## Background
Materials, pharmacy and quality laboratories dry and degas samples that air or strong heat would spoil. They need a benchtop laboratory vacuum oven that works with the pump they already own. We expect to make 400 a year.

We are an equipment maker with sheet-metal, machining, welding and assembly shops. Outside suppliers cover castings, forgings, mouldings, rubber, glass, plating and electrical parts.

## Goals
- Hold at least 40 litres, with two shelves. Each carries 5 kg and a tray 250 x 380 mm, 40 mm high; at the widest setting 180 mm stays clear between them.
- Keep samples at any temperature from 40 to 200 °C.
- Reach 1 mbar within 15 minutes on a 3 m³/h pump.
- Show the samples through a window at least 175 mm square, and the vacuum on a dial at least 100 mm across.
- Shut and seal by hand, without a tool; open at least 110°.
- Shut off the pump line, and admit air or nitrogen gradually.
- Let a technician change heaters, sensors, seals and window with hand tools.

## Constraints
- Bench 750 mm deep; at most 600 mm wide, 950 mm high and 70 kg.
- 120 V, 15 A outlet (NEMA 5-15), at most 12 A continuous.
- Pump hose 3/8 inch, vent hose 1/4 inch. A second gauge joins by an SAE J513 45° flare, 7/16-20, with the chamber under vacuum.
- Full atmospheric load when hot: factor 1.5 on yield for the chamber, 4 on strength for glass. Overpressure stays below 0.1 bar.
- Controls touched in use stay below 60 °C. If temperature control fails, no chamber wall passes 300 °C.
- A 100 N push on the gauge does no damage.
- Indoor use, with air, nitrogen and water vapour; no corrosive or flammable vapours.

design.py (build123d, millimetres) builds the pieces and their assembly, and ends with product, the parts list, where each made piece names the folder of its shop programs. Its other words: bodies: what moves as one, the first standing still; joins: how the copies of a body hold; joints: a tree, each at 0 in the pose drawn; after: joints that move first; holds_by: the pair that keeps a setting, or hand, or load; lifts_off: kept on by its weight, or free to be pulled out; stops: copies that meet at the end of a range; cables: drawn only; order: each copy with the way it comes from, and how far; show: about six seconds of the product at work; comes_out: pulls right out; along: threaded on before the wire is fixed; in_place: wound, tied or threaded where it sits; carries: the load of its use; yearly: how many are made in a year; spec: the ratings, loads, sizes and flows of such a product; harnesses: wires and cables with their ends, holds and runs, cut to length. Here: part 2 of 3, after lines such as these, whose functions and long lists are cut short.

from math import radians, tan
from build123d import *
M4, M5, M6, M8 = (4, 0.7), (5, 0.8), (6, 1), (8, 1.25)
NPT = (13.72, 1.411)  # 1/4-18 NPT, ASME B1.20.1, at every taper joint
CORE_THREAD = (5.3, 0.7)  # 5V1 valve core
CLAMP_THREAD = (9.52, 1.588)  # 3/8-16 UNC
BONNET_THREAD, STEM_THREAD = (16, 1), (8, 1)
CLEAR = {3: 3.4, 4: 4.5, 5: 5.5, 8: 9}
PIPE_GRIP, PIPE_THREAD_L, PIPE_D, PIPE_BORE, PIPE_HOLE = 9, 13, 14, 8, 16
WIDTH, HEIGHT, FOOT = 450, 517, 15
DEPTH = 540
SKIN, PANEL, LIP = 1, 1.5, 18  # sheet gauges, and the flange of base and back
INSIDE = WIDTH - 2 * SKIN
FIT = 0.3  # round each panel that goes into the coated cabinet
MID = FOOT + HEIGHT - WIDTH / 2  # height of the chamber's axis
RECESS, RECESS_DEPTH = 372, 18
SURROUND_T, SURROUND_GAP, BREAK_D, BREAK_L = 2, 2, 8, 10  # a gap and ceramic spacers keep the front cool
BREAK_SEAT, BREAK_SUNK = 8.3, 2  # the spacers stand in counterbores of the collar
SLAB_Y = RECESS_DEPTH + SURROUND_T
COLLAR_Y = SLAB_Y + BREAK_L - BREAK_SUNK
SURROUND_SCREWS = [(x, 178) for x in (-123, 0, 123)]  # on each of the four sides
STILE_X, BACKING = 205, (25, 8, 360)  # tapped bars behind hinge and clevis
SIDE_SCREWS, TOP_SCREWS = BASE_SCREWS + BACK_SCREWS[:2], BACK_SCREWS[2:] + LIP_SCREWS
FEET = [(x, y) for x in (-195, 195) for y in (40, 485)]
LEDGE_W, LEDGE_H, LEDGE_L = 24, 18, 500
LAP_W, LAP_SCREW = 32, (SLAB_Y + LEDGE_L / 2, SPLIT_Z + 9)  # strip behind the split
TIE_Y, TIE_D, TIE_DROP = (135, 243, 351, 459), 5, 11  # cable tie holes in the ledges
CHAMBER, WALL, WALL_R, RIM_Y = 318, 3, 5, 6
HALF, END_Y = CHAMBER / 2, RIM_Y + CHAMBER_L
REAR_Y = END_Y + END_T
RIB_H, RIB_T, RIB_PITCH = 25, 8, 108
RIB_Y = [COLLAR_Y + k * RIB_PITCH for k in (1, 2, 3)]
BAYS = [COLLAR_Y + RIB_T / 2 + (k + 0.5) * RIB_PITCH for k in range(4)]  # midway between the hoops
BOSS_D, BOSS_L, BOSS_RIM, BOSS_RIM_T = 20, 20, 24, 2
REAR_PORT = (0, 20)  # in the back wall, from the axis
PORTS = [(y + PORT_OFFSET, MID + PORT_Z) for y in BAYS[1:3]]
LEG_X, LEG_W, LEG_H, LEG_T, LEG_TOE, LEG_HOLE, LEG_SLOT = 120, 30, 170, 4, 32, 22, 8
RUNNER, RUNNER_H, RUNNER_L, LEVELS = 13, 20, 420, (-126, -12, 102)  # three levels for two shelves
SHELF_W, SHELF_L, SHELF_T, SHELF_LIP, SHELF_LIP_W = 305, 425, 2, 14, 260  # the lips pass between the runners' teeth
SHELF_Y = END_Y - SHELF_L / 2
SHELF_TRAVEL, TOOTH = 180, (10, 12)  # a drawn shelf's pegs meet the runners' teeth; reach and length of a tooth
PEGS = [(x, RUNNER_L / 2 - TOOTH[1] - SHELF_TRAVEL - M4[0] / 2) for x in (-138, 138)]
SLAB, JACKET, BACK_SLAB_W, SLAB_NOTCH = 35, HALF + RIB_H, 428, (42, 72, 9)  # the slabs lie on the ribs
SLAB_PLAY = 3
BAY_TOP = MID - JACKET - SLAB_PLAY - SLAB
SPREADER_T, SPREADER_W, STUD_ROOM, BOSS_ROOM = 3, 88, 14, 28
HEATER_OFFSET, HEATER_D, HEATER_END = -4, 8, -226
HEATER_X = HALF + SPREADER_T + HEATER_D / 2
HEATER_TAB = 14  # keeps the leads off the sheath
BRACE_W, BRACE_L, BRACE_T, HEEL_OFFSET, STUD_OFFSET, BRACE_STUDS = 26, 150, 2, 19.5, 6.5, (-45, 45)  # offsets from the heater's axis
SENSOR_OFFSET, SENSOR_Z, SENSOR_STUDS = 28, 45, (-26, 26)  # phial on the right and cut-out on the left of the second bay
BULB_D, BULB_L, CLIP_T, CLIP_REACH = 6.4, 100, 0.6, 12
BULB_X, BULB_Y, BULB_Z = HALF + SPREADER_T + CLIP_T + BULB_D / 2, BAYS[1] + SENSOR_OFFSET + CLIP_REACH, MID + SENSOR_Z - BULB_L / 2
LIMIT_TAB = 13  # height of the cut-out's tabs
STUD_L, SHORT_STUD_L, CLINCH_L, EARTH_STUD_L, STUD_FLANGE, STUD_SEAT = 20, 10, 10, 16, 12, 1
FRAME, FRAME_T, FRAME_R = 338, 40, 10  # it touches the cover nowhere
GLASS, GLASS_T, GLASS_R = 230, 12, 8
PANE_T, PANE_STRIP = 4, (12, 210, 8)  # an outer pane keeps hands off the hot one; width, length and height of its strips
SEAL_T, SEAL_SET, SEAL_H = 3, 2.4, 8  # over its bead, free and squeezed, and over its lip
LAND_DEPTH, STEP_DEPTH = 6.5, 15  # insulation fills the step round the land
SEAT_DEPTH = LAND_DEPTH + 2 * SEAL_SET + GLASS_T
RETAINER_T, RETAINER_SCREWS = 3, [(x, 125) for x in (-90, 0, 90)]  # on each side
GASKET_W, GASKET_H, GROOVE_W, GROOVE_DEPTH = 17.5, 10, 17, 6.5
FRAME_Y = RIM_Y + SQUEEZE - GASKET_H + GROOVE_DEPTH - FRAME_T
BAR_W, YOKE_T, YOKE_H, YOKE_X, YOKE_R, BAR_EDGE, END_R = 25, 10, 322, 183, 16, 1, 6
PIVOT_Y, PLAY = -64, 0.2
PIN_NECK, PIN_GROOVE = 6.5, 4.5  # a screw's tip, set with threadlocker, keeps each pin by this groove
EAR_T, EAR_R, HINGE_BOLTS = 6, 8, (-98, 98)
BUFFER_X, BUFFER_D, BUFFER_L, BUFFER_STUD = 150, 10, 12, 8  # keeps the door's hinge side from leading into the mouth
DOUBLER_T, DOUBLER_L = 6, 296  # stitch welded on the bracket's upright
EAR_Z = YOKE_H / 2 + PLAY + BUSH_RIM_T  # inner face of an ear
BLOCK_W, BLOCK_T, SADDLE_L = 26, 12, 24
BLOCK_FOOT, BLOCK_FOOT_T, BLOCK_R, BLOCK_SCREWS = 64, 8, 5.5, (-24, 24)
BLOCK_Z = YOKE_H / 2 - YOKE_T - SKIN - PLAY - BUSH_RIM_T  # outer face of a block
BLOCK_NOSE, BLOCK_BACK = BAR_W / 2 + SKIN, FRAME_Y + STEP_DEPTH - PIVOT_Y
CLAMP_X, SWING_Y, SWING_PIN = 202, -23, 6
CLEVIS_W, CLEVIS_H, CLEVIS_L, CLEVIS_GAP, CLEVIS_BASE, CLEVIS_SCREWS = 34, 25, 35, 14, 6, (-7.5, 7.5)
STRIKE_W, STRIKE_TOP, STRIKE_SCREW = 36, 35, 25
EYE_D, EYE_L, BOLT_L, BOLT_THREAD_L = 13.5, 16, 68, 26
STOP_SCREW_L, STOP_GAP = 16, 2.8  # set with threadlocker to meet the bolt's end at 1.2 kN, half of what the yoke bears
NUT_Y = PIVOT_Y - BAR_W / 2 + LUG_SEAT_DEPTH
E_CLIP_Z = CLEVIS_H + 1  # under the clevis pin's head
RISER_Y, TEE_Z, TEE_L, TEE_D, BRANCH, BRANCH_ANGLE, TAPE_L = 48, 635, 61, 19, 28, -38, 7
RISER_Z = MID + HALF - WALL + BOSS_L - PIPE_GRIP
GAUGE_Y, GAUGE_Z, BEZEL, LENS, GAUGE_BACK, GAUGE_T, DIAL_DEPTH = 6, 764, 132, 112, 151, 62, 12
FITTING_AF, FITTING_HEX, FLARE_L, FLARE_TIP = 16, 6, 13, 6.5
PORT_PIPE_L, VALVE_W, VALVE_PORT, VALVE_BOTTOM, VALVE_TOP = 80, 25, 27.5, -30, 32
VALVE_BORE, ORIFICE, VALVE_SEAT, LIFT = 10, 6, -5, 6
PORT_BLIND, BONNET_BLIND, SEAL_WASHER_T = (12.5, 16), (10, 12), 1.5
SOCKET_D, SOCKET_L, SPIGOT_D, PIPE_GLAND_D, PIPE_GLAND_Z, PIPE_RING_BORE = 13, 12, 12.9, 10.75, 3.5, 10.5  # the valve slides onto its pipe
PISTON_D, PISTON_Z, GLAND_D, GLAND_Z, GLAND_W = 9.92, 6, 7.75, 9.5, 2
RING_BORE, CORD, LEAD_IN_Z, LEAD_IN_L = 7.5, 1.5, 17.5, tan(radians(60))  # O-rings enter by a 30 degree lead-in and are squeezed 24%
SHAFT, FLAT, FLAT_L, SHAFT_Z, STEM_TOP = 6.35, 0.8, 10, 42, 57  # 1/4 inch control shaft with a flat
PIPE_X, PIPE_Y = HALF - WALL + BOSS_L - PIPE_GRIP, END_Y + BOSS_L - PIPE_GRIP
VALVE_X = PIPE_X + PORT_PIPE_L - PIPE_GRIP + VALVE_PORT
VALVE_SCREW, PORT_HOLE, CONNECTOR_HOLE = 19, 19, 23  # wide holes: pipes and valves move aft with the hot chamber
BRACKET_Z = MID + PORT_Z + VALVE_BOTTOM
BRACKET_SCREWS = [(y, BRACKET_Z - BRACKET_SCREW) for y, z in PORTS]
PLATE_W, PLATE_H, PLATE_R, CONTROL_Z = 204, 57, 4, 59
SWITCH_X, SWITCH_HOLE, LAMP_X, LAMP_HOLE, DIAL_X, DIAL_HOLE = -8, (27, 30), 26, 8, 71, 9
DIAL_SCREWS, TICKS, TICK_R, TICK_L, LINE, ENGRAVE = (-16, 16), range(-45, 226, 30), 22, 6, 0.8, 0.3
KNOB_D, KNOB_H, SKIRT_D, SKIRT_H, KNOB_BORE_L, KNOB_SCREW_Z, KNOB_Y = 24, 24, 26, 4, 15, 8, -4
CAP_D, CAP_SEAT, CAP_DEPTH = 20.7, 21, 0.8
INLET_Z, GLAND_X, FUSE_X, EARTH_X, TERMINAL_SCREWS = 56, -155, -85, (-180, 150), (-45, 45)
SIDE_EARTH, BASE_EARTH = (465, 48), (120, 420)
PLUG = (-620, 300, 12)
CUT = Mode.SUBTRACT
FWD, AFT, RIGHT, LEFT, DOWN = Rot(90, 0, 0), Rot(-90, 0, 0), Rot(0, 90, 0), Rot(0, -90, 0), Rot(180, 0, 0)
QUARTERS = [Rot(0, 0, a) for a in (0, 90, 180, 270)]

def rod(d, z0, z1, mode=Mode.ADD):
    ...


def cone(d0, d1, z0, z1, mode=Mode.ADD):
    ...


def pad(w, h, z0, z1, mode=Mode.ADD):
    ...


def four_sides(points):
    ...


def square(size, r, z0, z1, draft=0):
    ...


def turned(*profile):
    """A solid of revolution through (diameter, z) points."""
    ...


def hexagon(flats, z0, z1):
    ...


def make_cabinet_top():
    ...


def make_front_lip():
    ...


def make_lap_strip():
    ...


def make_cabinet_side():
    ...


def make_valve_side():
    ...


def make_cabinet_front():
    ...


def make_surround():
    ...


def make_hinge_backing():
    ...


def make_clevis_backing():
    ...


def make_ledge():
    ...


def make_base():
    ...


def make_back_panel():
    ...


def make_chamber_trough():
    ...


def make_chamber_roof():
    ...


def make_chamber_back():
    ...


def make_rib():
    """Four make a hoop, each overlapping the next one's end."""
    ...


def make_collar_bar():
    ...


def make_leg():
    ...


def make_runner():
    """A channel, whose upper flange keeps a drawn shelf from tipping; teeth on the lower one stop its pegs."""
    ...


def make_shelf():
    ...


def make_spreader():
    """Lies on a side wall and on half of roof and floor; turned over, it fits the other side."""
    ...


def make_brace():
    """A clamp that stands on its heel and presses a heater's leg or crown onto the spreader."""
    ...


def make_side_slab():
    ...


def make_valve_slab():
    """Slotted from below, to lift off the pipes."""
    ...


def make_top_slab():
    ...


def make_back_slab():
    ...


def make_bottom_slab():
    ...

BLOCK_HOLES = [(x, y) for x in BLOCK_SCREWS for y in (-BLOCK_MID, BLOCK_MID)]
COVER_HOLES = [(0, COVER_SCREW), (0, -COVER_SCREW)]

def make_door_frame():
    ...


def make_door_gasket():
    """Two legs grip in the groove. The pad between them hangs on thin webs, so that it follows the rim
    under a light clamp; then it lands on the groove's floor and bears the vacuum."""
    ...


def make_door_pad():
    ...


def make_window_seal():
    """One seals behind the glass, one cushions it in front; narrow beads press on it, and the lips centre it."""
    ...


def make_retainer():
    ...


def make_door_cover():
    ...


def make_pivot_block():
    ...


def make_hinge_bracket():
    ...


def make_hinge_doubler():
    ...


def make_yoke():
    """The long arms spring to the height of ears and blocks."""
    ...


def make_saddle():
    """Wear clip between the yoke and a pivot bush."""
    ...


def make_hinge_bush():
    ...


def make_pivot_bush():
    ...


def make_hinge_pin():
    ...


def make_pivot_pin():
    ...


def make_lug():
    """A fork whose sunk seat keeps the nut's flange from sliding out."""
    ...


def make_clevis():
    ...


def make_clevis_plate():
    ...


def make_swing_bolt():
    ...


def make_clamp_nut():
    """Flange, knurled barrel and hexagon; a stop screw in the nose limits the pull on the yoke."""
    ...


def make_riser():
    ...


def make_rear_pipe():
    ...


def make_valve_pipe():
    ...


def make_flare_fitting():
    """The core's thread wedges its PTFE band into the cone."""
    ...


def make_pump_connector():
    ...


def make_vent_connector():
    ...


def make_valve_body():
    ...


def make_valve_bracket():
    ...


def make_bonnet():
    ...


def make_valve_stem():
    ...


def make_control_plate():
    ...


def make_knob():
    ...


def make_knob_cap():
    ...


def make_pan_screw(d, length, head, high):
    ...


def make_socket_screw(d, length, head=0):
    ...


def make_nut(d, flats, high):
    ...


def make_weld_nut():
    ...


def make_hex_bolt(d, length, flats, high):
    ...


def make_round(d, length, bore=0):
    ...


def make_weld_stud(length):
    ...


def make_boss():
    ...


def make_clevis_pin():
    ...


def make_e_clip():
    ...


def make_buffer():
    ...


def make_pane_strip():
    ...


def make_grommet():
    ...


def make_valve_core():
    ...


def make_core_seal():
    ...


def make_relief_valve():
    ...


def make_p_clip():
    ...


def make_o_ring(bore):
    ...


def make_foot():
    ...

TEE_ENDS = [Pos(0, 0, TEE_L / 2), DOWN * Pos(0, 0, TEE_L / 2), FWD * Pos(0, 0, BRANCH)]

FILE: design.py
def make_tee():
    with BuildPart() as p:
        Box(TEE_D + 1, TEE_D - 6, TEE_D)  # spanner pads
        chamfer(p.edges(), 2)
        rod(TEE_D, -TEE_L / 2, TEE_L / 2)
        with Locations(FWD):
            rod(TEE_D - 0.5, 0, BRANCH)
        with Locations(TEE_ENDS):
            rod(NPT[0], -PIPE_THREAD_L, 0, CUT)
            rod(PIPE_BORE, -TEE_L / 2, 0, CUT)
    return p.part


def make_gauge_socket():
    with BuildPart() as p:
        add(turned((NPT[0], -PIPE_GRIP), (NPT[0], 9), (19, 9), (21, 10), (21, 14), (19, 15)))
        add(square(17, 3, 15, 50))
        rod(4, -PIPE_GRIP, 40, CUT)
    return p.part


def make_gauge_case():
    ring = 14
    with BuildPart() as p:
        add(turned((GAUGE_BACK, -GAUGE_T), (GAUGE_BACK, 8 - GAUGE_T), (BEZEL + 2, -ring), (BEZEL - 4, -ring),
                   (BEZEL - 4, 1 - ring), (BEZEL, 1 - ring), (BEZEL, -1.5), (BEZEL - 3, 0)))
        rod(LENS, -DIAL_DEPTH - 1, 0, CUT)
        rod(3.1, -DIAL_DEPTH - 8, 0, CUT)
        with PolarLocations(BEZEL / 2, 36):  # grip notches of the bezel
            pad(2, 5, 1 - ring, -4, CUT)
        with PolarLocations(GAUGE_BACK / 2 - 6, 3, 90):  # wall-mounting holes
            Hole(2.8)
            rod(13, 8 - GAUGE_T, -ring, CUT)
        with Locations((0, -GAUGE_BACK / 2)):
            pad(GAUGE_BACK, 17, -GAUGE_T, -ring, CUT)
        with Locations(Pos(0, TEE_Z + TEE_L / 2 - GAUGE_Z, GAUGE_Y - RISER_Y) * AFT):
            add(square(17, 3, 15, 50), mode=CUT)
    return p.part


def make_gauge_dial():
    with BuildPart() as p:
        rod(LENS, -1, 0)
        Hole(2)
        for count, length, w in ((91, 4, 0.7), (10, 8, 1.2)):
            with PolarLocations(51 - length / 2, count, -45, 270, endpoint=True):
                pad(length, w, -ENGRAVE, 0, CUT)
        with Locations((0, 19), (-7, -52), (7, -52)):
            add(make_pan_screw(2, 1, 4.5, 1.5))
    return p.part


def make_gauge_pointer():
    with BuildPart() as p:
        with BuildSketch(Plane.XY.offset(3)):
            Polygon((-28, -2.2), (0, -1.6), (47, -0.3), (47, 0.3), (0, 1.6), (-28, 2.2), align=None)
            SlotOverall(22, 7)
        extrude(amount=0.8)
        rod(10, 2, 5)
        rod(3, -8, 2)
    return p.part


def make_heater():
    x = HEATER_X
    with BuildPart() as p:
        with BuildLine():
            FilletPolyline((-x, HEATER_END), (-x, x), (x, x), (x, HEATER_END), radius=WALL_R + WALL + x - HALF)
        with BuildSketch(Plane.XZ.offset(-HEATER_END)), Locations((-x, 0)):
            Circle(HEATER_D / 2)
        sweep()
        with Locations((-x, HEATER_END - HEATER_TAB / 2), (x, HEATER_END - HEATER_TAB / 2)):
            Box(6.3, HEATER_TAB, 0.8)
    return p.part


def make_limit_thermostat():
    with BuildPart() as p:
        with BuildSketch():
            SlotOverall(64, 20, rotation=90)
        extrude(amount=1)
        rod(19, 0, 16)
        with Locations((-5, -13.5, LIMIT_TAB), (5, -13.5, LIMIT_TAB)):
            Box(6.3, 13, 0.8)
        with Locations([(0, y) for y in SENSOR_STUDS]):
            Hole(CLEAR[4] / 2)
    return p.part


def make_thermostat():
    with BuildPart() as p:
        pad(44, 36, -34, 0)
        rod(SHAFT + 0.1, -10, 0, CUT)
        with Locations([(x, 0) for x in DIAL_SCREWS]):
            rod(3, -8, 0, CUT)
        with GridLocations(12, 0, 2, 1):
            pad(6.3, 0.8, -40, -34)
    return p.part


def make_thermostat_shaft():
    with BuildPart() as p:
        rod(SHAFT, -10, 20)
        with Locations((0, -SHAFT / 2)):
            pad(SHAFT, 2 * FLAT, 6, 20, CUT)
    return p.part


def make_switch():
    w, h = SWITCH_HOLE
    with BuildPart() as p:
        pad(w + 4, h + 4, 0, 2.5)
        chamfer(p.edges().group_by(Axis.Z)[-1], 1)
        pad(w - 0.2, h - 0.2, -24, 0)
        with BuildSketch(Plane.YZ), Locations((0, -SKIN - PANEL)):  # snap barbs
            Trapezoid(h + 1, 6, 84, rotation=180, align=(Align.CENTER, Align.MIN))
        extrude(amount=4, both=True)
        with GridLocations(12, 0, 2, 1):
            pad(11, 23, -6, 3, CUT)
        with GridLocations(9, 0, 3, 1):
            pad(0.8, 6.3, -30, -24)
    return p.part


def make_switch_lens():
    with BuildPart() as p:
        pad(11, 23, -6, 4)
        chamfer(p.edges().group_by(Axis.Z)[-1], 0.8)
    return p.part


def make_switch_rocker():
    with BuildPart() as p:
        with BuildSketch(Plane.YZ):
            Polygon((-9.5, -1), (9.5, -4), (10.8, 3), (0, 3.8), (-9.8, 6.3), align=None)
        extrude(amount=5.4, both=True)
    return p.part


def make_lamp():
    d, back = LAMP_HOLE - 0.1, -SKIN - PANEL
    with BuildPart() as p:
        add(turned((d, -28), (d, back - 4), (d + 0.9, back), (d, back), (d, 0), (10, 0), (10, 5)))
        fillet(p.edges().sort_by(Axis.Z)[-1], 3.5)
    return p.part


def make_fuse_holder():
    with BuildPart() as p:
        add(turned((11, -34), (11, -10), (12, -10), (12, 0), (16, 0), (16, 3), (13, 3), (13, 10)))
        with GridLocations(0, 7, 1, 2):
            pad(6.3, 0.8, -40, -34)
    return p.part


def make_terminal_block():
    with BuildPart() as p:
        pad(102, 28, 0, 5)
        pad(76, 28, 5, 12)
        pad(76, 2, 12, 20)
        with GridLocations(10, 16, 7, 2):
            pad(6.3, 0.8, 12, 18)
        with Locations([(x, 0) for x in TERMINAL_SCREWS]):
            Hole(CLEAR[4] / 2)
    return p.part


def make_gland():
    with BuildPart() as p:
        add(turned((16, -8), (16, 0), (15.2, 0), (15.2, 5.5), (21.2, 5.5), (21.2, 19), (15.2, 25)))
        add(hexagon(19, 0, 3.5))
        Hole(3.55)
    return p.part


def make_plug():
    with BuildPart() as p:  # NEMA 5-15P
        add(square(2 * PLUG[2], 6, 14, 36))
        cone(10, 14, 0, 14)
        with Locations((-6.35, 4), (6.35, 4)):
            pad(1.5, 6.35, 36, 52)
        with Locations((0, -7.9)):
            rod(4.75, 36, 56)
    return p.part


# Places
def on_wall(side, y, z=0):
    """On the chamber's outside, x toward the back; sides 0 to 3 are roof, right, floor and left."""
    return Pos(0, y, z) * ROUND[side] * Pos(0, 0, HALF) * QUARTERS[1]


AXIS = Pos(0, 0, MID)
ROUND = [AXIS * Rot(0, a, 0) for a in (0, 90, 180, 270)]
HINGES = [Pos(-STILE_X, PIVOT_Y, 0) * turn for turn in ROUND[::2]]
PIVOTS = [Pos(0, PIVOT_Y, 0) * turn for turn in ROUND[::2]]
FRAME_AT = Pos(0, FRAME_Y, MID) * FWD
PANE_AT = FRAME_AT * Pos(0, 0, -(LAND_DEPTH + SEAT_DEPTH) / 2)
WALLS = [on_wall(side, y + HEATER_OFFSET) * QUARTERS[turn] for side, turn in ((1, 0), (3, 0), (0, 2)) for y in BAYS]
CLIPS = [on_wall(1, BAYS[1] + SENSOR_OFFSET, SENSOR_Z + z) for z in SENSOR_STUDS]
LIMIT_AT = on_wall(3, BAYS[1] + SENSOR_OFFSET, SENSOR_Z) * QUARTERS[2]
ARM_ENDS = [on_wall(2, y) for y in BAYS]
ON_SPREADER = Pos(0, 0, SPREADER_T)
STUDS = [(wall * Pos(STUD_OFFSET, y), HEATER_D + BRACE_T) for wall in WALLS for y in BRACE_STUDS]  # place, grip between spreader and nut
CLINCH_STUDS = [(place, 2 * CLIP_T) for place in CLIPS] + [(LIMIT_AT * Pos(0, y), 1) for y in SENSOR_STUDS]
SHORT_STUDS = [(place, 1.5) for place in ARM_ENDS]
EARTHS = [Pos(x, DEPTH - SKIN, INLET_Z) * FWD for x in EARTH_X]
EARTHS += [Pos(LEG_X, REAR_Y + LEG_T, INLET_Z) * AFT, Pos(INSIDE / 2, *SIDE_EARTH) * LEFT, Pos(*BASE_EARTH, FOOT + PANEL)]
VALVES = [Pos(VALVE_X, y, z) * QUARTERS[3] for y, z in PORTS]
REAR_AT = Pos(REAR_PORT[0], 0, MID + REAR_PORT[1]) * AFT
DIAL_AT = Pos(DIAL_X, PANEL, CONTROL_Z) * FWD
KNOBS = [Pos(DIAL_X, KNOB_Y, CONTROL_Z) * FWD] + [v * Pos(0, 0, SHAFT_Z + 1) * QUARTERS[2] for v in VALVES]
BRANCH_AT = Pos(0, RISER_Y, TEE_Z) * Rot(0, 0, BRANCH_ANGLE)
FLARE_AT = BRANCH_AT * FWD * Pos(0, 0, BRANCH + PIPE_THREAD_L - PIPE_GRIP)
OUTLET = Pos(0, 0, VALVE_BOTTOM - SEAL_WASHER_T) * DOWN
GAUGE_AT = Pos(0, GAUGE_Y, GAUGE_Z) * FWD
SWITCH_AT = Pos(SWITCH_X, -SKIN, CONTROL_Z) * FWD

if __name__ == "__main__":
    ledge, rib, collar_bar, boss, leg, runner = make_ledge(), make_rib(), make_collar_bar(), make_boss(), make_leg(), make_runner()
    shelf, heater, brace, window_seal = make_shelf(), make_heater(), make_brace(), make_window_seal()
    m4_screw, m5_screw, sheet_screw = make_pan_screw(4, 12, 8, 3.1), make_pan_screw(5, 10, 9.5, 3.7), make_pan_screw(4.2, 9.5, 8, 3.5)
    short_screw, m4_nut, spreader, lock_washer = make_pan_screw(4, 8, 8, 3.1), make_nut(4, 7, 3.2), make_spreader(), make_round(8, 0.5, 4.3)
    assembly = Compound(children=[
        Pos(0, 0, FOOT + HEIGHT) * Rot(0, 180, 0) * make_cabinet_top(),  # Cabinet top-1
        Plane.YZ.offset(-WIDTH / 2).location * make_cabinet_side(),  # Cabinet side-1
        Plane.YZ.offset(INSIDE / 2).location * make_valve_side(),  # Valve side-1
        *[Plane.YZ.offset(x).location * make_lap_strip() for x in (INSIDE / 2 - SKIN, -INSIDE / 2)],  # Lap strip
        Pos(0, 0, FOOT + HEIGHT - SKIN - FIT) * Rot(0, 180, 0) * make_front_lip(),  # Front lip-1
        Pos(0, PANEL, MID) * FWD * make_cabinet_front(),  # Cabinet front-1
        Pos(0, SLAB_Y, MID) * FWD * make_surround(),  # Surround-1
        Pos(-STILE_X, PANEL, MID) * FWD * make_hinge_backing(),  # Hinge backing-1
        Pos(STILE_X, PANEL, MID) * FWD * make_clevis_backing(),  # Clevis backing-1
        *[Pos(s * (INSIDE - LEDGE_W) / 2, SLAB_Y, BAY_TOP) * Rot(0, 180, 0) * ledge for s in (1, -1)],  # Ledge
        Pos(0, 0, FOOT) * make_base(),  # Base-1
        Pos(0, DEPTH, MID) * FWD * make_back_panel(),  # Back panel-1
        *[Pos(0, y, z) * way * Pos(0, 0, WIDTH / 2) * sheet_screw for way in (RIGHT, LEFT) for y, z in SIDE_SCREWS + TOP_SCREWS],  # Sheet screw
        *[Pos(0, *LAP_SCREW) * way * Pos(0, 0, WIDTH / 2 + 0.5) * sheet_screw for way in (RIGHT, LEFT)],  # Sheet screw
        *[Pos(WIDTH / 2 + PANEL, y, z) * RIGHT * sheet_screw for y, z in BRACKET_SCREWS],  # Sheet screw
        *[Pos(x, y, FOOT + PANEL) * make_weld_nut() for x, y in FEET],  # Weld nut
        *[Pos(x, y, 0) * make_foot() for x, y in FEET],  # Foot
        *[Pos(x, y, FOOT) * DOWN * make_nut(8, 13, 4) for x, y in FEET],  # Lock nut
        Pos(0, RIM_Y, MID - HALF) * make_chamber_trough(),  # Chamber trough-1
        Pos(0, RIM_Y, MID + HALF) * Rot(0, 180, 0) * make_chamber_roof(),  # Chamber roof-1
        Pos(0, REAR_Y, MID) * FWD * make_chamber_back(),  # Chamber back-1
        *[side * Pos(0, y, HALF) * FWD * rib for y in RIB_Y for side in ROUND],  # Rib
        *[side * Pos(0, COLLAR_Y, HALF) * FWD * collar_bar for side in ROUND],  # Collar bar
        *[Pos(0, RECESS_DEPTH, MID) * FWD * place * make_pan_screw(4, 20, 8, 3.1) for place in four_sides(SURROUND_SCREWS)],  # Collar screw
        *[Pos(0, COLLAR_Y + BREAK_SUNK, MID) * FWD * place * make_round(BREAK_D, BREAK_L, 4.3) for place in four_sides(SURROUND_SCREWS)],  # Heat break
        Pos(0, RISER_Y, MID + HALF - WALL) * boss,  # Boss-1
        *[Pos(HALF - WALL, y, z) * RIGHT * boss for y, z in PORTS],  # Boss
        REAR_AT * Pos(0, 0, END_Y) * boss,  # Boss-4
        *[Pos(x, REAR_Y, FOOT + PANEL) * leg for x in (LEG_X, -LEG_X)],  # Leg
        *[Pos(x, REAR_Y + LEG_HOLE, FOOT - 0.8) * DOWN * short_screw for x in (LEG_X, -LEG_X)],  # Short screw
        *[Pos(0, SHELF_Y, MID + z + RUNNER_H / 2 - PANEL) * turn * Pos(WALL - HALF, 0, 0) * RIGHT * runner for z in LEVELS for turn in QUARTERS[::2]],  # Runner
        *[Pos(0, SHELF_Y, MID + z + SHELF_T) * DOWN * shelf for z in LEVELS[::2]],  # Shelf
        *[side * Pos(0, y, HALF + SPREADER_T) * Rot(0, 180, 0) * spreader for side in ROUND[1::2] for y in BAYS],  # Spreader
        *[place * ON_SPREADER * make_round(25, 1.5, 4.3) for place in ARM_ENDS],  # Spreader washer
        *[Pos(0, y + HEATER_OFFSET, MID) * FWD * heater for y in BAYS],  # Heater
        *[wall * ON_SPREADER * Pos(HEEL_OFFSET, 0, HEATER_D + BRACE_T) * Rot(0, 180, 0) * brace for wall in WALLS],  # Brace
        *[place * make_weld_stud(STUD_L) for place, grip in STUDS],  # Weld stud
        *[place * make_weld_stud(SHORT_STUD_L) for place, grip in SHORT_STUDS],  # Short stud
        *[place * make_round(M4[0], CLINCH_L) for place, grip in CLINCH_STUDS],  # Clinch stud
        *[Pos(0, SHELF_Y, MID + z + SHELF_T) * DOWN * Pos(x, y) * make_round(M4[0], CLINCH_L) for z in LEVELS[::2] for x, y in PEGS],  # Clinch stud
        *[place * ON_SPREADER * Pos(0, 0, grip) * m4_nut for place, grip in STUDS + CLINCH_STUDS + SHORT_STUDS],  # Nut
        *[place * make_weld_stud(EARTH_STUD_L) for place in EARTHS],  # Earth stud
        *[place * Pos(0, 0, STUD_SEAT + 0.8) * lock_washer for place in EARTHS],  # Lock washer
        *[Pos(0, *LAP_SCREW) * way * Pos(0, 0, WIDTH / 2) * lock_washer for way in (RIGHT, LEFT)],  # Lock washer
        *[Pos(x, REAR_Y + LEG_HOLE, FOOT) * DOWN * make_round(9, 0.8, 4.3) for x in (LEG_X, -LEG_X)],  # Leg washer
        *[place * Pos(0, 0, STUD_SEAT + 1.3) * m4_nut for place in EARTHS],  # Nut
        *[place * ON_SPREADER * make_p_clip() for place in CLIPS],  # P-clip
        Pos(BULB_X, BULB_Y, BULB_Z) * make_round(BULB_D, BULB_L),  # Sensing phial-1
        LIMIT_AT * ON_SPREADER * make_limit_thermostat(),  # Limit thermostat-1
        Pos(-JACKET, SLAB_Y, MID - SLAB_PLAY / 2) * LEFT * make_side_slab(),  # Side slab-1
        Pos(JACKET, SLAB_Y, MID - SLAB_PLAY / 2) * RIGHT * make_valve_slab(),  # Valve slab-1
        Pos(0, SLAB_Y, MID + JACKET) * make_top_slab(),  # Top slab-1
        Pos(0, SLAB_Y, BAY_TOP) * make_bottom_slab(),  # Bottom slab-1
        Pos(0, DEPTH - SKIN, BAY_TOP) * FWD * make_back_slab(),  # Back slab-1
        FRAME_AT * make_door_frame(),  # Door frame-1
        FRAME_AT * Pos(0, 0, GROOVE_DEPTH - FRAME_T) * DOWN * make_door_gasket(),  # Door gasket-1
        *[PANE_AT * turn * Pos(0, 0, -(GLASS_T + SEAL_T + SEAL_SET) / 2) * window_seal for turn in (Rot(), DOWN)],  # Window seal
        PANE_AT * square(GLASS, GLASS_R, -GLASS_T / 2, GLASS_T / 2),  # Window-1
        FRAME_AT * Pos(0, 0, -LAND_DEPTH) * make_retainer(),  # Retainer-1
        *[FRAME_AT * Pos(0, 0, RETAINER_T - LAND_DEPTH) * place * m4_screw for place in four_sides(RETAINER_SCREWS)],  # Long screw
        FRAME_AT * Pos(0, 0, SKIN) * DOWN * make_door_cover(),  # Door cover-1
        *[FRAME_AT * Pos(s * (GLASS - PANE_STRIP[0]) / 2, 0, SKIN) * make_pane_strip() for s in (-1, 1)],  # Pane strip
        FRAME_AT * square(GLASS, GLASS_R, SKIN + PANE_STRIP[2], SKIN + PANE_STRIP[2] + PANE_T),  # Outer pane-1
        FRAME_AT * Pos(0, 0, -STEP_DEPTH) * make_door_pad(),  # Door pad-1
        *[FRAME_AT * Pos(x, y, -STEP_DEPTH) * make_round(BREAK_D, STEP_DEPTH, 4.3) for x, y in COVER_HOLES],  # Cover spacer
        *[FRAME_AT * Pos(x, y, SKIN) * make_pan_screw(4, 25, 8, 3.1) for x, y in COVER_HOLES],  # Cover screw
        *[place * Pos(0, 0, BLOCK_Z) * make_pivot_block() for place in PIVOTS],  # Pivot block
        *[FRAME_AT * Pos(x, y, BLOCK_FOOT_T - STEP_DEPTH) * make_socket_screw(5, 16, 8.5) for x, y in BLOCK_HOLES],  # Cap screw
        *[place * Pos(0, 0, BLOCK_Z) * DOWN * make_pivot_bush() for place in PIVOTS],  # Pivot bush
        *[place * Pos(0, 0, BLOCK_Z - BLOCK_T - PLAY) * make_pivot_pin() for place in PIVOTS],  # Pivot pin
        Pos(0, PIVOT_Y, MID) * make_yoke(),  # Yoke-1
        PIVOTS[0] * Pos(BUFFER_X, BAR_W / 2, (YOKE_H - YOKE_T) / 2) * AFT * make_buffer(),  # Buffer-1
        *[place * Pos(0, -BLOCK_NOSE, (YOKE_H - YOKE_T + PLAY) / 2) * Rot(0, 0, 180) * FWD * make_saddle() for place in PIVOTS],  # Saddle
        *[place * Pos(0, -PIN_NECK / 2 - 12, (YOKE_H - YOKE_T) / 2) * FWD * m4_screw for place in PIVOTS],  # Long screw
        Pos(-STILE_X, 0, MID) * FWD * make_hinge_bracket(),  # Hinge bracket-1
        Pos(-STILE_X, -EAR_T, MID) * FWD * make_hinge_doubler(),  # Hinge doubler-1
        *[Pos(-STILE_X, -EAR_T - DOUBLER_T, MID + z) * FWD * make_round(19, 1.6, 8.7) for z in HINGE_BOLTS],  # Hinge washer
        *[Pos(-STILE_X, -EAR_T - DOUBLER_T - 1.6, MID + z) * FWD * make_hex_bolt(8, 25, 13, 5.3) for z in HINGE_BOLTS],  # Hinge bolt
        *[place * Pos(0, 0, EAR_Z) * make_hinge_bush() for place in HINGES],  # Hinge bush
        *[place * Pos(0, 0, EAR_Z + EAR_T + PLAY) * DOWN * make_hinge_pin() for place in HINGES],  # Hinge pin
        *[place * Pos(0, -PIN_NECK / 2 - 8, (YOKE_H - YOKE_T) / 2) * FWD * make_socket_screw(4, 8) for place in HINGES],  # Pin set screw
        Pos(CLAMP_X, PIVOT_Y - BAR_W / 2, MID) * FWD * make_lug(),  # Lug-1
        Pos(STILE_X, 0, MID) * FWD * make_clevis_plate(),  # Clevis plate-1
        Pos(STILE_X, -PANEL, MID + STRIKE_SCREW) * FWD * m5_screw,  # Pan screw-1
        Pos(STILE_X, -PANEL, MID) * FWD * make_clevis(),  # Clevis-1
        *[Pos(STILE_X + x, -PANEL - CLEVIS_BASE, MID) * FWD * make_socket_screw(5, 16, 8.5) for x in CLEVIS_SCREWS],  # Cap screw
        Pos(CLAMP_X, SWING_Y, MID + CLEVIS_H / 2) * make_clevis_pin(),  # Clevis pin-1
        Pos(CLAMP_X, SWING_Y, MID + CLEVIS_H / 2 - E_CLIP_Z) * QUARTERS[2] * make_e_clip(),  # E-clip-1
        Pos(CLAMP_X, SWING_Y, MID) * FWD * make_swing_bolt(),  # Swing bolt-1
        Pos(CLAMP_X, NUT_Y, MID) * FWD * make_clamp_nut(),  # Clamp nut-1
        Pos(CLAMP_X, SWING_Y - BOLT_L - STOP_GAP - STOP_SCREW_L, MID) * FWD * make_socket_screw(6, STOP_SCREW_L),  # Stop screw-1
        Pos(0, RISER_Y, FOOT + HEIGHT) * make_grommet(),  # Grommet-1
        Pos(0, RISER_Y, RISER_Z) * make_riser(),  # Riser-1
        BRANCH_AT * make_tee(),  # Tee-1
        *[BRANCH_AT * end * make_round(NPT[0] + 0.6, TAPE_L, NPT[0]) for end in TEE_ENDS[:2]],  # Thread tape
        BRANCH_AT * TEE_ENDS[2] * make_round(NPT[0] + 0.6, PIPE_THREAD_L - PIPE_GRIP, NPT[0]),  # Branch tape-1
        FLARE_AT * make_flare_fitting(),  # Flare fitting-1
        FLARE_AT * Pos(0, 0, FITTING_HEX + FLARE_L) * make_valve_core(),  # Valve core-1
        FLARE_AT * Pos(0, 0, FITTING_HEX + FLARE_L) * make_core_seal(),  # Core seal-1
        Pos(0, RISER_Y, TEE_Z + TEE_L / 2) * make_gauge_socket(),  # Gauge socket-1
        GAUGE_AT * make_gauge_case(),  # Gauge case-1
        GAUGE_AT * Pos(0, 0, -DIAL_DEPTH) * make_gauge_dial(),  # Gauge dial-1
        GAUGE_AT * Pos(0, 0, -DIAL_DEPTH) * Rot(0, 0, 135) * make_gauge_pointer(),  # Gauge pointer-1
        GAUGE_AT * Pos(0, 0, -5) * make_round(LENS, 3),  # Gauge lens-1
        *[Pos(PIPE_X, y, z) * RIGHT * make_valve_pipe() for y, z in PORTS],  # Valve pipe
        *[Pos(PIPE_X + PORT_PIPE_L - PIPE_GLAND_Z, y, z) * RIGHT * make_o_ring(PIPE_RING_BORE) for y, z in PORTS],  # Pipe O-ring
        REAR_AT * Pos(0, 0, PIPE_Y) * make_rear_pipe(),  # Rear pipe-1
        REAR_AT * Pos(0, 0, PIPE_Y + PORT_PIPE_L - PIPE_GRIP) * make_relief_valve(),  # Relief valve-1
        Pos(WIDTH / 2, PORTS[0][0] + RIB_PITCH / 2, BRACKET_Z) * DOWN * make_valve_bracket(),  # Valve bracket-1
        *[place * Pos(0, -VALVE_SCREW, VALVE_BOTTOM - PANEL) * DOWN * short_screw for place in VALVES],  # Short screw
        *[place * make_valve_body() for place in VALVES],  # Valve body
        *[place * Pos(0, 0, VALVE_TOP) * DOWN * make_bonnet() for place in VALVES],  # Bonnet
        *[place * QUARTERS[2] * make_valve_stem() for place in VALVES],  # Valve stem
        *[place * Pos(0, 0, GLAND_Z) * make_o_ring(RING_BORE) for place in VALVES],  # O-ring
        *[place * OUTLET * DOWN * make_round(FITTING_AF, SEAL_WASHER_T, 12.2) for place in VALVES],  # Sealing washer
        VALVES[0] * OUTLET * make_pump_connector(),  # Pump connector-1
        VALVES[1] * OUTLET * make_vent_connector(),  # Vent connector-1
        Pos(0, 0, CONTROL_Z) * FWD * make_control_plate(),  # Control plate-1
        SWITCH_AT * make_switch(),  # Switch-1
        SWITCH_AT * Pos(-6, 0) * make_switch_lens(),  # Switch lamp-1
        SWITCH_AT * Pos(6, 0) * make_switch_rocker(),  # Switch rocker-1
        Pos(LAMP_X, -SKIN, CONTROL_Z) * FWD * make_lamp(),  # Lamp-1
        DIAL_AT * make_thermostat(),  # Thermostat-1
        DIAL_AT * make_thermostat_shaft(),  # Thermostat shaft-1
        *[Pos(DIAL_X + x, -SKIN, CONTROL_Z) * FWD * make_pan_screw(3, 8, 5.6, 2.4) for x in DIAL_SCREWS],  # Dial screw
        *[place * make_knob() for place in KNOBS],  # Knob
        *[place * Pos(0, 0, KNOB_H - CAP_DEPTH) * make_knob_cap() for place in KNOBS],  # Knob cap
        *[place * Pos(0, FLAT - SHAFT / 2 - 8, KNOB_SCREW_Z) * FWD * make_socket_screw(4, 8) for place in KNOBS],  # Knob set screw
        Pos(0, DEPTH - SKIN, INLET_Z) * FWD * make_terminal_block(),  # Terminal block-1
        *[Pos(x, DEPTH, INLET_Z) * AFT * m4_screw for x in TERMINAL_SCREWS],  # Long screw
        *[Pos(x, DEPTH - SKIN - 5, INLET_Z) * FWD * m4_nut for x in TERMINAL_SCREWS],  # Nut
        Pos(FUSE_X, DEPTH, INLET_Z) * AFT * make_fuse_holder(),  # Fuse holder-1
        Pos(FUSE_X, DEPTH - SKIN, INLET_Z) * FWD * make_nut(12, 15, 4),  # Fuse nut-1
        Pos(GLAND_X, DEPTH, INLET_Z) * AFT * make_gland(),  # Cord gland-1
        Pos(GLAND_X, DEPTH - SKIN, INLET_Z) * FWD * make_nut(16, 22, 5),  # Gland nut-1
        Pos(PLUG) * Rot(0, 0, -90) * FWD * make_plug(),  # Plug-1
    ])


def copies(name, *numbers):
    """Copy names from the first number to the last."""
    return [f"{name}-{k}" for k in range(numbers[0] if len(numbers) > 1 else 1, numbers[-1] + 1)]


def made(material, finish, *names):
    return {name: {"folder": name.lower().replace(" ", "_"), "material": material, "finish": finish} for name in names}


def unit(name, material, finish, grams, *threads):
    return {"bought": name, "material": material, "finish": finish, "grams": grams, "threads": list(threads)}


def thread(male, size, start, end):
    start, end = [p if isinstance(p, tuple) else (0, 0, p) for p in (start, end)]
    return {"male": male, "d": size[0], "pitch": size[1], "from": start, "to": end}


def put(names, way, travel):
    return {"put": [names] if isinstance(names, str) else names, "from": way, "travel": travel}


def group(name, first, *steps):
    return {"group": name, "steps": [{"put": [first]}, *steps]}


def tabs(on, at, out, row=(0, 0, 1), pitch=10):
    return {"on": on, "by": "spade 6.3", "at": at, "out": out, "row": row, "pitch": pitch}


def ties(side):
    x = side * (INSIDE / 2 - LEDGE_W - 5)
    return {f"t{k + 1}": {"tie": "Ledge-1" if side > 0 else "Ledge-2", "at": (x, y, BAY_TOP - LEDGE_H + 3), "along": FRONT} for k, y in enumerate(TIE_Y)}


def heater_ends(side):
    return {f"h{k + 1}": tabs(f"Heater-{k + 1}", (side * HEATER_X, y + HEATER_OFFSET, MID + HEATER_END - HEATER_TAB + 4), BELOW, EAST) for k, y in enumerate(BAYS)}


def heater_runs(side):
    return [[f"t{k + 1}", 112, (side * 184, y + 12, 32), f"h{k + 1}"] for k, y in enumerate(BAYS)]


def heater_wires(net, colour):
    return [[net, f"block.{net}{k}", f"h{k}.1", BRANCH_WIRE + colour, 2.5] for k in (1, 2, 3, 4)]


def block_end(**pins):
    """Tabs by column: neutral in the lower row, heater feed in the upper."""
    places = {name: (10 * column, DEPTH - SKIN - 14, INLET_Z + (8 if name[0] == "H" else -8)) for name, column in pins.items()}
    middle = [sum(values) / len(places) for values in zip(*places.values())]
    return {"on": "Terminal block-1", "by": "spade 6.3", "at": middle, "out": FRONT, "pins": places}


def earth_ring(k, out):
    seat = Plane(EARTHS[k - 1]).offset(STUD_SEAT)
    return {"on": f"Earth stud-{k}", "by": "ring M4", "at": seat.origin, "out": out, "row": seat.z_dir}


ABOVE, BELOW, FRONT, BEHIND, EAST, WEST = (0, 0, 1), (0, 0, -1), (0, -1, 0), (0, 1, 0), (1, 0, 0), (-1, 0, 0)
SIDES, ENDS = (ABOVE, EAST, BELOW, WEST), ((1, ABOVE, BELOW), (2, BELOW, ABOVE))
BRANCH_WAY = Plane(FLARE_AT).z_dir
BEIGE, BLACK, STAINLESS = "#c4b88f paint", "black paint", "stainless steel 304"
GAUGE = "compound gauge 4.5 inch, 30 inHg to 30 psi, 1/4 NPT bottom stem"
SWITCH = "snap-in rocker switch with neon lamp, 125 V 16 A"
THERMOSTAT = "capillary thermostat 30 to 235 C, 125 V 20 A"
TROUGH, ROOF, BACK = "Chamber trough-1", "Chamber roof-1", "Chamber back-1"
HOOPS = [copies("Collar bar", 4), copies("Rib", 4), copies("Rib", 5, 8), copies("Rib", 9, 12)]
MAIN, BRANCH_WIRE = "AWG14 PTFE ", "AWG16 PTFE "  # nickel-plated, with steel receptacles; mica-glass for 450 C up to the cut-out
ALONG_LEDGE = ["t4", 110, "t3", 110, "t2", 110, "t1"]
SKINS = ("Valve side-1", "Cabinet side-1")
CORE = "self-closing access valve core 5V1, PTFE seal"
UNCLAMPED = {"clamp": 1440, "swing": 90}
OPENED = {**UNCLAMPED, "open": 115}
VALVE_OPEN = 360 * LIFT / STEM_THREAD[1]
SWING_STOP, OPEN_STOP, SWIVEL = 110, 238, (-1.7, 4.8)

product = {
    "name": "Benchtop laboratory vacuum oven",
    "yearly": 400,
    "pieces": {
        **made("steel DC01", BEIGE, "Cabinet top", "Cabinet side", "Valve side", "Cabinet front", "Front lip", "Lap strip", "Surround", "Ledge", "Base",
               "Back panel", "Valve bracket", "Door cover"),
        **made("mild steel S235", BEIGE, "Hinge backing", "Clevis backing"),
        **made("structural steel S355", BLACK, "Hinge bracket", "Hinge doubler", "Yoke", "Lug"),
        **made("mild steel S235", "blackened steel", "Pivot block", "Clevis", "Retainer"),
        **made("steel DC01", "blackened steel", "Saddle"),
        **made("alloy steel 42CrMo4", "blackened steel", "Pivot pin"),  # bought quenched and tempered, yield 900 MPa
        **made("steel C45", "zinc steel", "Hinge pin", "Swing bolt"),
        **made("free-cutting steel 11SMnPb30", "zinc steel", "Clamp nut"),
        **made(STAINLESS, "stainless steel", "Chamber trough", "Chamber roof", "Chamber back", "Rib", "Collar bar", "Leg",
               "Runner", "Brace", "Clevis plate", "Rear pipe", "Valve pipe", "Valve stem"),
        **made("stainless steel 316", "blackened steel", "Riser"),  # hard-drawn pressure tube, yield 515 MPa
        **made("aluminium 5052-H32", "aluminium", "Shelf", "Knob cap"),
        **made("aluminium 3003-H14", "aluminium", "Spreader"),
        **made("phenolic laminate", "#4a2c14 plastic", "Control plate"),
        **made("aluminium A356", "aluminium", "Door frame"),
        **made("ceramic fibre board", "#e3d58a plastic", "Side slab", "Valve slab", "Top slab", "Bottom slab", "Back slab", "Door pad"),
        **made("silicone", "#b8401f plastic", "Door gasket", "Window seal"),  # gasket 70, seal 40 Shore A; post-cured, stabilised for 250 C
        **made("phosphor bronze", "bronze", "Hinge bush", "Pivot bush"),
        **made("brass C360", "brass", "Flare fitting", "Valve body", "Bonnet"),
        **made("brass C360", "nickel", "Pump connector", "Vent connector"),
        **made("phenolic laminate", "black plastic", "Knob"),
        "Sheet screw": {"bought": "TAPPING 4.2x9.5"}, "Short screw": {"bought": "ISO7045 M4x8"}, "Long screw": {"bought": "ISO7045 M4x12"},
        "Pan screw": {"bought": "ISO7045 M5x10"}, "Dial screw": {"bought": "ISO7045 M3x8"}, "Cap screw": {"bought": "ISO4762 M5x16"},
        "Hinge bolt": {"bought": "ISO4017 M8x25"}, "Pin set screw": {"bought": "ISO4026 M4x8"}, "Knob set screw": {"bought": "ISO4026 M4x8"},
        "Stop screw": {"bought": "ISO4026 M6x16"}, "Leg washer": {"bought": "ISO7089 M4"},
        **{name: {"bought": size, "material": STAINLESS, "finish": "stainless steel"}
           for name, size in (("Nut", "ISO4032 M4"), ("Clinch stud", "STUD M4x10"), ("Collar screw", "ISO7045 M4x20"), ("Cover screw", "ISO7045 M4x25"))},
        "Heat break": unit("steatite spacer 8 x 4.3 x 10", "ceramic steatite", "white plastic", 1),
        "Cover spacer": unit("steatite spacer 8 x 4.3 x 15", "ceramic steatite", "white plastic", 1.5),
        "Clevis pin": unit("grooved clevis pin 6 x 28", "steel", "blackened steel", 7),
        "E-clip": {"bought": "DIN6799 5"}, "Cord gland": {"bought": "GLAND M16"},
        "O-ring": {"bought": "ORING 7.5x1.5", "material": "rubber FKM"}, "Pipe O-ring": {"bought": "ORING 10.5x1.5", "material": "rubber FKM"},
        "Hinge washer": unit("plain washer 5/16 x 3/4 inch", "steel", "zinc steel", 3),
        "Spreader washer": unit("mudguard washer 4.3 x 25 x 1.5", STAINLESS, "stainless steel", 6),
        "Weld stud": unit("large-flange weld stud M4x20", STAINLESS, "stainless steel", 2, thread(True, M4, STUD_SEAT, STUD_L)),
        "Short stud": unit("large-flange weld stud M4x10", STAINLESS, "stainless steel", 1, thread(True, M4, STUD_SEAT, SHORT_STUD_L)),
        "Earth stud": unit("flanged earthing weld stud M4x16", STAINLESS, "stainless steel", 2, thread(True, M4, STUD_SEAT, EARTH_STUD_L)),
        "Buffer": unit("silicone buffer 10 x 12 with stud M4x8", "silicone", "black rubber", 2, thread(True, M4, 0, -BUFFER_STUD)),
        "Grommet": unit("silicone grommet, bore 14, for an 18 hole", "silicone", "#8a8468 rubber", 1),
        "Relief valve": unit("vacuum-tight poppet relief valve, 1/4 NPT female, opens at 0.07 bar, FKM seat", "brass", "brass", 55, thread(False, NPT, 0, PIPE_THREAD_L)),
        "Lock washer": unit("toothed lock washer DIN 6797 M4", "steel", "zinc steel", 0.2),
        "P-clip": unit("stainless P-clip 1/4 inch, unlined", STAINLESS, "stainless steel", 3),
        "Weld nut": unit("weld nut DIN 929 M8", "mild steel S235", "steel", 6, thread(False, M8, -0.9, 5.6)),
        "Foot": unit("levelling foot 30, M8x20", "steel", "zinc steel", 45, thread(True, M8, 10, 30)),
        "Lock nut": unit("thin nut ISO 4035 M8", "steel", "zinc steel", 3, thread(False, M8, 0, 4)),

        "Window": unit("tempered glass pane 230 x 230 x 12", "glass", "clear", 1580),
        "Outer pane": unit("tempered glass pane 230 x 230 x 4", "glass", "clear", 527),
        "Pane strip": unit("silicone strip 12 x 8 x 210", "silicone", "black rubber", 23),
        "Boss": unit("stepped weld bung 1/4 NPT female", STAINLESS, "stainless steel", 35, thread(False, NPT, BOSS_L, BOSS_L - PIPE_THREAD_L)),
        "Sealing washer": unit("soft sealing washer DIN 7603 A 12 x 16 x 1.5", "copper", "copper", 1),
        "Tee": unit("forged brass tee 1/4 NPT", "brass", "brass", 110, thread(False, NPT, TEE_L / 2, TEE_L / 2 - PIPE_THREAD_L),
                    thread(False, NPT, -TEE_L / 2, PIPE_THREAD_L - TEE_L / 2), thread(False, NPT, (0, -BRANCH, 0), (0, PIPE_THREAD_L - BRANCH, 0))),
        **{name: unit("PTFE thread tape", "PTFE", "white plastic", 0.2) for name in ("Thread tape", "Branch tape")},
        "Valve core": unit(CORE, "brass", "brass", 1, thread(True, CORE_THREAD, -7, -3.5)),
        "Core seal": unit(CORE, "PTFE", "white plastic", 0.02),
        "Gauge socket": unit(GAUGE, "stainless steel 316", "stainless steel", 120, thread(True, NPT, -PIPE_GRIP, 6)),
        "Gauge case": unit(GAUGE, "bakelite", "black plastic", 650),
        "Gauge dial": unit(GAUGE, "aluminium", "white paint", 25),
        "Gauge pointer": unit(GAUGE, "aluminium", BLACK, 2),
        "Gauge lens": unit(GAUGE, "glass", "clear", 70),
        "Heater": unit("sheathed tubular heater 8 mm, formed to a U, 120 V 300 W, cold ends 80 mm", STAINLESS, "stainless steel", 170),
        "Thermostat": unit(THERMOSTAT, "steel", "zinc steel", 90, *[thread(False, (3, 0.5), (x, 0, 0), (x, 0, -8)) for x in DIAL_SCREWS]),
        "Thermostat shaft": unit(THERMOSTAT, "steel", "zinc steel", 8),
        "Sensing phial": unit("sensing phial 6.4 x 100, supplied on the thermostat's capillary", STAINLESS, "stainless steel", 15),
        "Limit thermostat": unit("bimetal cut-out 250 C with thermal fuse 280 C, 125 V 15 A", "ceramic steatite", "white plastic", 20),
        "Switch": unit(SWITCH, "PA6 V0", "black plastic", 14),
        "Switch lamp": unit(SWITCH, "PC V0", "#ff9a66 plastic", 2),
        "Switch rocker": unit(SWITCH, "PA6 V0", "black plastic", 2),
        "Lamp": unit("snap-in neon pilot lamp, red, 125 V 0.2 W", "PC V0", "#e8282c plastic", 4),
        "Terminal block": unit("terminal block, 2 poles of 7 tabs 6.3, 250 V 25 A", "bakelite", "black plastic", 50),
        "Fuse holder": unit("panel fuse holder 5 x 20, 16 A, with fuse T 12.5 A 250 V", "bakelite", "black plastic", 10, thread(True, (12, 1), 0, -10)),
        "Fuse nut": unit("panel nut M12x1", "brass", "nickel", 2, thread(False, (12, 1), 0, 4)),
        "Gland nut": unit("gland lock nut M16x1.5", "PA6", "black plastic", 2, thread(False, (16, 1.5), 0, 5)),
        "Plug": unit("moulded mains plug NEMA 5-15P, 125 V 15 A", "PVC", "black plastic", 35),
    },
    "bodies": {
        "cabinet": ["Cabinet front-1"],
        "yoke": ["Yoke-1", "Lug-1", "Buffer-1", *copies("Long screw", 13, 14), *[c for name in ("Saddle", "Pivot pin", "Hinge pin", "Pin set screw") for c in copies(name, 2)]],
        "door": ["Door frame-1", "Outer pane-1", *copies("Pane strip", 2), "Door gasket-1", "Window-1", "Retainer-1", "Door cover-1", *copies("Window seal", 2), *copies("Long screw", 12),
                 "Door pad-1", *copies("Cap screw", 4), *[c for name in ("Cover spacer", "Cover screw", "Pivot block", "Pivot bush") for c in copies(name, 2)]],
        "bolt": ["Swing bolt-1"],
        "nut": ["Clamp nut-1", "Stop screw-1"],
        "lower shelf": ["Shelf-1", *copies("Clinch stud", 5, 6)],
        "upper shelf": ["Shelf-2", *copies("Clinch stud", 7, 8)],
        "dial": ["Thermostat shaft-1", "Knob-1", "Knob cap-1", "Knob set screw-1"],
        **{name: [f"Valve stem-{k}", f"O-ring-{k}", f"Knob-{k + 1}", f"Knob cap-{k + 1}", f"Knob set screw-{k + 1}"]
           for k, name in ((1, "vacuum stem"), (2, "vent stem"))},
        "rocker": ["Switch rocker-1"],
        "pointer": ["Gauge pointer-1"],
    },
    "joins": [
        # TIG seams, inside where they hold vacuum; ribs and runners are stitched
        [TROUGH, ROOF, "weld"], [TROUGH, BACK, "weld"], [ROOF, BACK, "weld"], ["Boss-1", ROOF, "weld"],
        *[[BACK, c, "weld"] for c in ["Boss-4", *copies("Leg", 2)]], *[[ROOF, c, "weld"] for c in copies("Runner", 5, 6) + copies("Weld stud", 17, 24)],
        *[[TROUGH, c, "weld"] for c in copies("Boss", 2, 3) + copies("Runner", 4) + copies("Weld stud", 16) + copies("Short stud", 4)],
        *[[f"Clinch stud-{k}", f"Spreader-{n}", "press"] for k, n in ((1, 2), (2, 2), (3, 6), (4, 6))],
        *[[f"Clinch stud-{k}", f"Shelf-{n}", "press"] for k, n in ((5, 1), (6, 1), (7, 2), (8, 2))],
        *[[bar, other, "weld"] for hoop in HOOPS for k, bar in enumerate(hoop) for other in (TROUGH if k else ROOF, hoop[k - 1])],
        # The front's seams are welded and ground flush; strips, ledges and nuts are resistance welded, studs shot on with a gun
        *[[c, "Cabinet front-1", "weld"] for c in ("Front lip-1", *SKINS, "Surround-1", "Hinge backing-1", "Clevis backing-1")],
        *[[f"{name}-{k + 1}", side, "weld"] for k, side in enumerate(SKINS) for name in ("Lap strip", "Ledge")],
        *[[c, "Base-1", "weld"] for c in [*copies("Weld nut", 4), "Earth stud-5"]],
        *[[c, "Back panel-1", "weld"] for c in copies("Earth stud", 2)],
        ["Earth stud-3", "Leg-1", "weld"], ["Earth stud-4", "Valve side-1", "weld"],
        ["Lug-1", "Yoke-1", "weld"], ["Hinge doubler-1", "Hinge bracket-1", "weld"],  # the doubler in short stitches
        *[[f"Hinge bush-{k}", "Hinge bracket-1", "press"] for k in (1, 2)],
        *[[f"Pivot bush-{k}", f"Pivot block-{k}", "press"] for k in (1, 2)],
        ["Door gasket-1", "Door frame-1", "press"],  # the gasket is pushed in by hand
        *[["Sensing phial-1", c, "clamp"] for c in copies("P-clip", 2)],
        *[["Top slab-1", hoop[0], "rests"] for hoop in HOOPS], *[["Bottom slab-1", c, "rests"] for c in copies("Ledge", 2)],
        ["Thread tape-1", "Gauge socket-1", "linked"], ["Thread tape-2", "Riser-1", "linked"], ["Branch tape-1", "Flare fitting-1", "linked"],
        ["Switch-1", "Cabinet front-1", "snap"], ["Lamp-1", "Cabinet front-1", "snap"], ["Control plate-1", "Cabinet front-1", "glue"],
        *[[f"Knob cap-{k}", f"Knob-{k}", "glue"] for k in (1, 2, 3)], ["Back slab-1", "Back panel-1", "glue"],
        *[[f"Pane strip-{k}", c, "glue"] for k in (1, 2) for c in ("Door cover-1", "Outer pane-1")],
    ],
    "joints": [
        {"name": "swing", "type": "hinge", "on": "cabinet", "moves": "bolt", "at": (CLAMP_X, SWING_Y, MID), "axis": ABOVE,
         "range": [0, SWING_STOP], "after": {"clamp": UNCLAMPED["clamp"]}, "holds_by": ["Clamp nut-1", "Lug-1"]},
        {"name": "clamp", "type": "screw", "on": "bolt", "moves": "nut", "at": (CLAMP_X, NUT_Y - 10, MID), "axis": FRONT,
         "pitch": CLAMP_THREAD[1], "range": [0, 10 * 360], "comes_out": True},
        {"name": "open", "type": "hinge", "on": "cabinet", "moves": "yoke", "at": (-STILE_X, PIVOT_Y, MID), "axis": BELOW,
         "range": [0, OPEN_STOP], "after": UNCLAMPED, "holds_by": "hand"},
        {"name": "swivel", "type": "hinge", "on": "yoke", "moves": "door", "at": (0, PIVOT_Y, MID), "axis": ABOVE,
         "range": SWIVEL, "after": OPENED, "holds_by": "hand"},
        *[{"name": name, "type": "slide", "on": "cabinet", "moves": name, "at": (0, SHELF_Y, MID + z), "axis": FRONT, "range": [0, SHELF_TRAVEL],
           "after": OPENED, "lifts_off": True} for name, z in zip(("lower shelf", "upper shelf"), LEVELS[::2])],
        *[{"name": name + " valve", "type": "screw", "on": "cabinet", "moves": name + " stem", "at": place.position + (0, 0, VALVE_TOP), "axis": ABOVE,
           "pitch": STEM_THREAD[1], "range": [0, VALVE_OPEN]} for name, place in zip(("vacuum", "vent"), VALVES)],
        # Dial, rocker and pointer are held and stopped inside their units
        {"name": "dial", "type": "hinge", "on": "cabinet", "moves": "dial", "at": DIAL_AT.position, "axis": BEHIND,
         "range": [-135, 135], "holds_by": ["Thermostat-1", "Thermostat shaft-1"]},
        {"name": "switch", "type": "hinge", "on": "cabinet", "moves": "rocker", "at": (SWITCH_X + 6, -SKIN, CONTROL_Z), "axis": EAST,
         "range": [0, 18], "holds_by": ["Switch-1", "Switch rocker-1"]},
        {"name": "pointer", "type": "hinge", "on": "cabinet", "moves": "pointer", "at": (0, GAUGE_Y + DIAL_DEPTH, GAUGE_Z), "axis": FRONT,
         "range": [-180, 90], "holds_by": "load"},
    ],
    "stops": [
        {"joint": "open", "at": 0, "between": ["Door gasket-1", TROUGH]},  # vacuum draws the door about 1.2 further in
        {"joint": "open", "at": OPEN_STOP, "between": ["Yoke-1", "Cabinet front-1"]},
        {"joint": "swing", "at": SWING_STOP, "between": ["Swing bolt-1", "Cap screw-6"]},
        {"joint": "clamp", "at": 0, "between": ["Clamp nut-1", "Lug-1"]},
        {"joint": "swing", "at": 0, "between": ["Swing bolt-1", "Lug-1"]},
        *[{"joint": "swivel", "at": a, "between": ["Door cover-1", c]} for a, c in zip(SWIVEL, ("Buffer-1", "Yoke-1"))],
        *[{"joint": name, "at": 0, "between": [f"Shelf-{k}", BACK]} for k, name in ((1, "lower shelf"), (2, "upper shelf"))],
        *[{"joint": name, "at": SHELF_TRAVEL, "between": [f"Clinch stud-{k}", f"Runner-{n}"]} for k, n, name in ((5, 1, "lower shelf"), (7, 5, "upper shelf"))],
        *[{"joint": name, "at": a, "between": [f"Valve stem-{k}", f"{stop}-{k}"]}
          for k, name in ((1, "vacuum valve"), (2, "vent valve")) for a, stop in ((0, "Valve body"), (VALVE_OPEN, "Bonnet"))],
    ],
    "cables": [{"d": 1.5, "finish": "stainless steel", "through": [  # the thermostat's capillary
        ["cabinet", (DIAL_X + 16, PANEL + 34, CONTROL_Z - 12), BEHIND], ["cabinet", (120, BULB_Y - 15, 45), (0.8, 0.6, 0)],
        ["cabinet", (BULB_X, BULB_Y, BAY_TOP), ABOVE], ["cabinet", (BULB_X, BULB_Y, BULB_Z), ABOVE]]}],
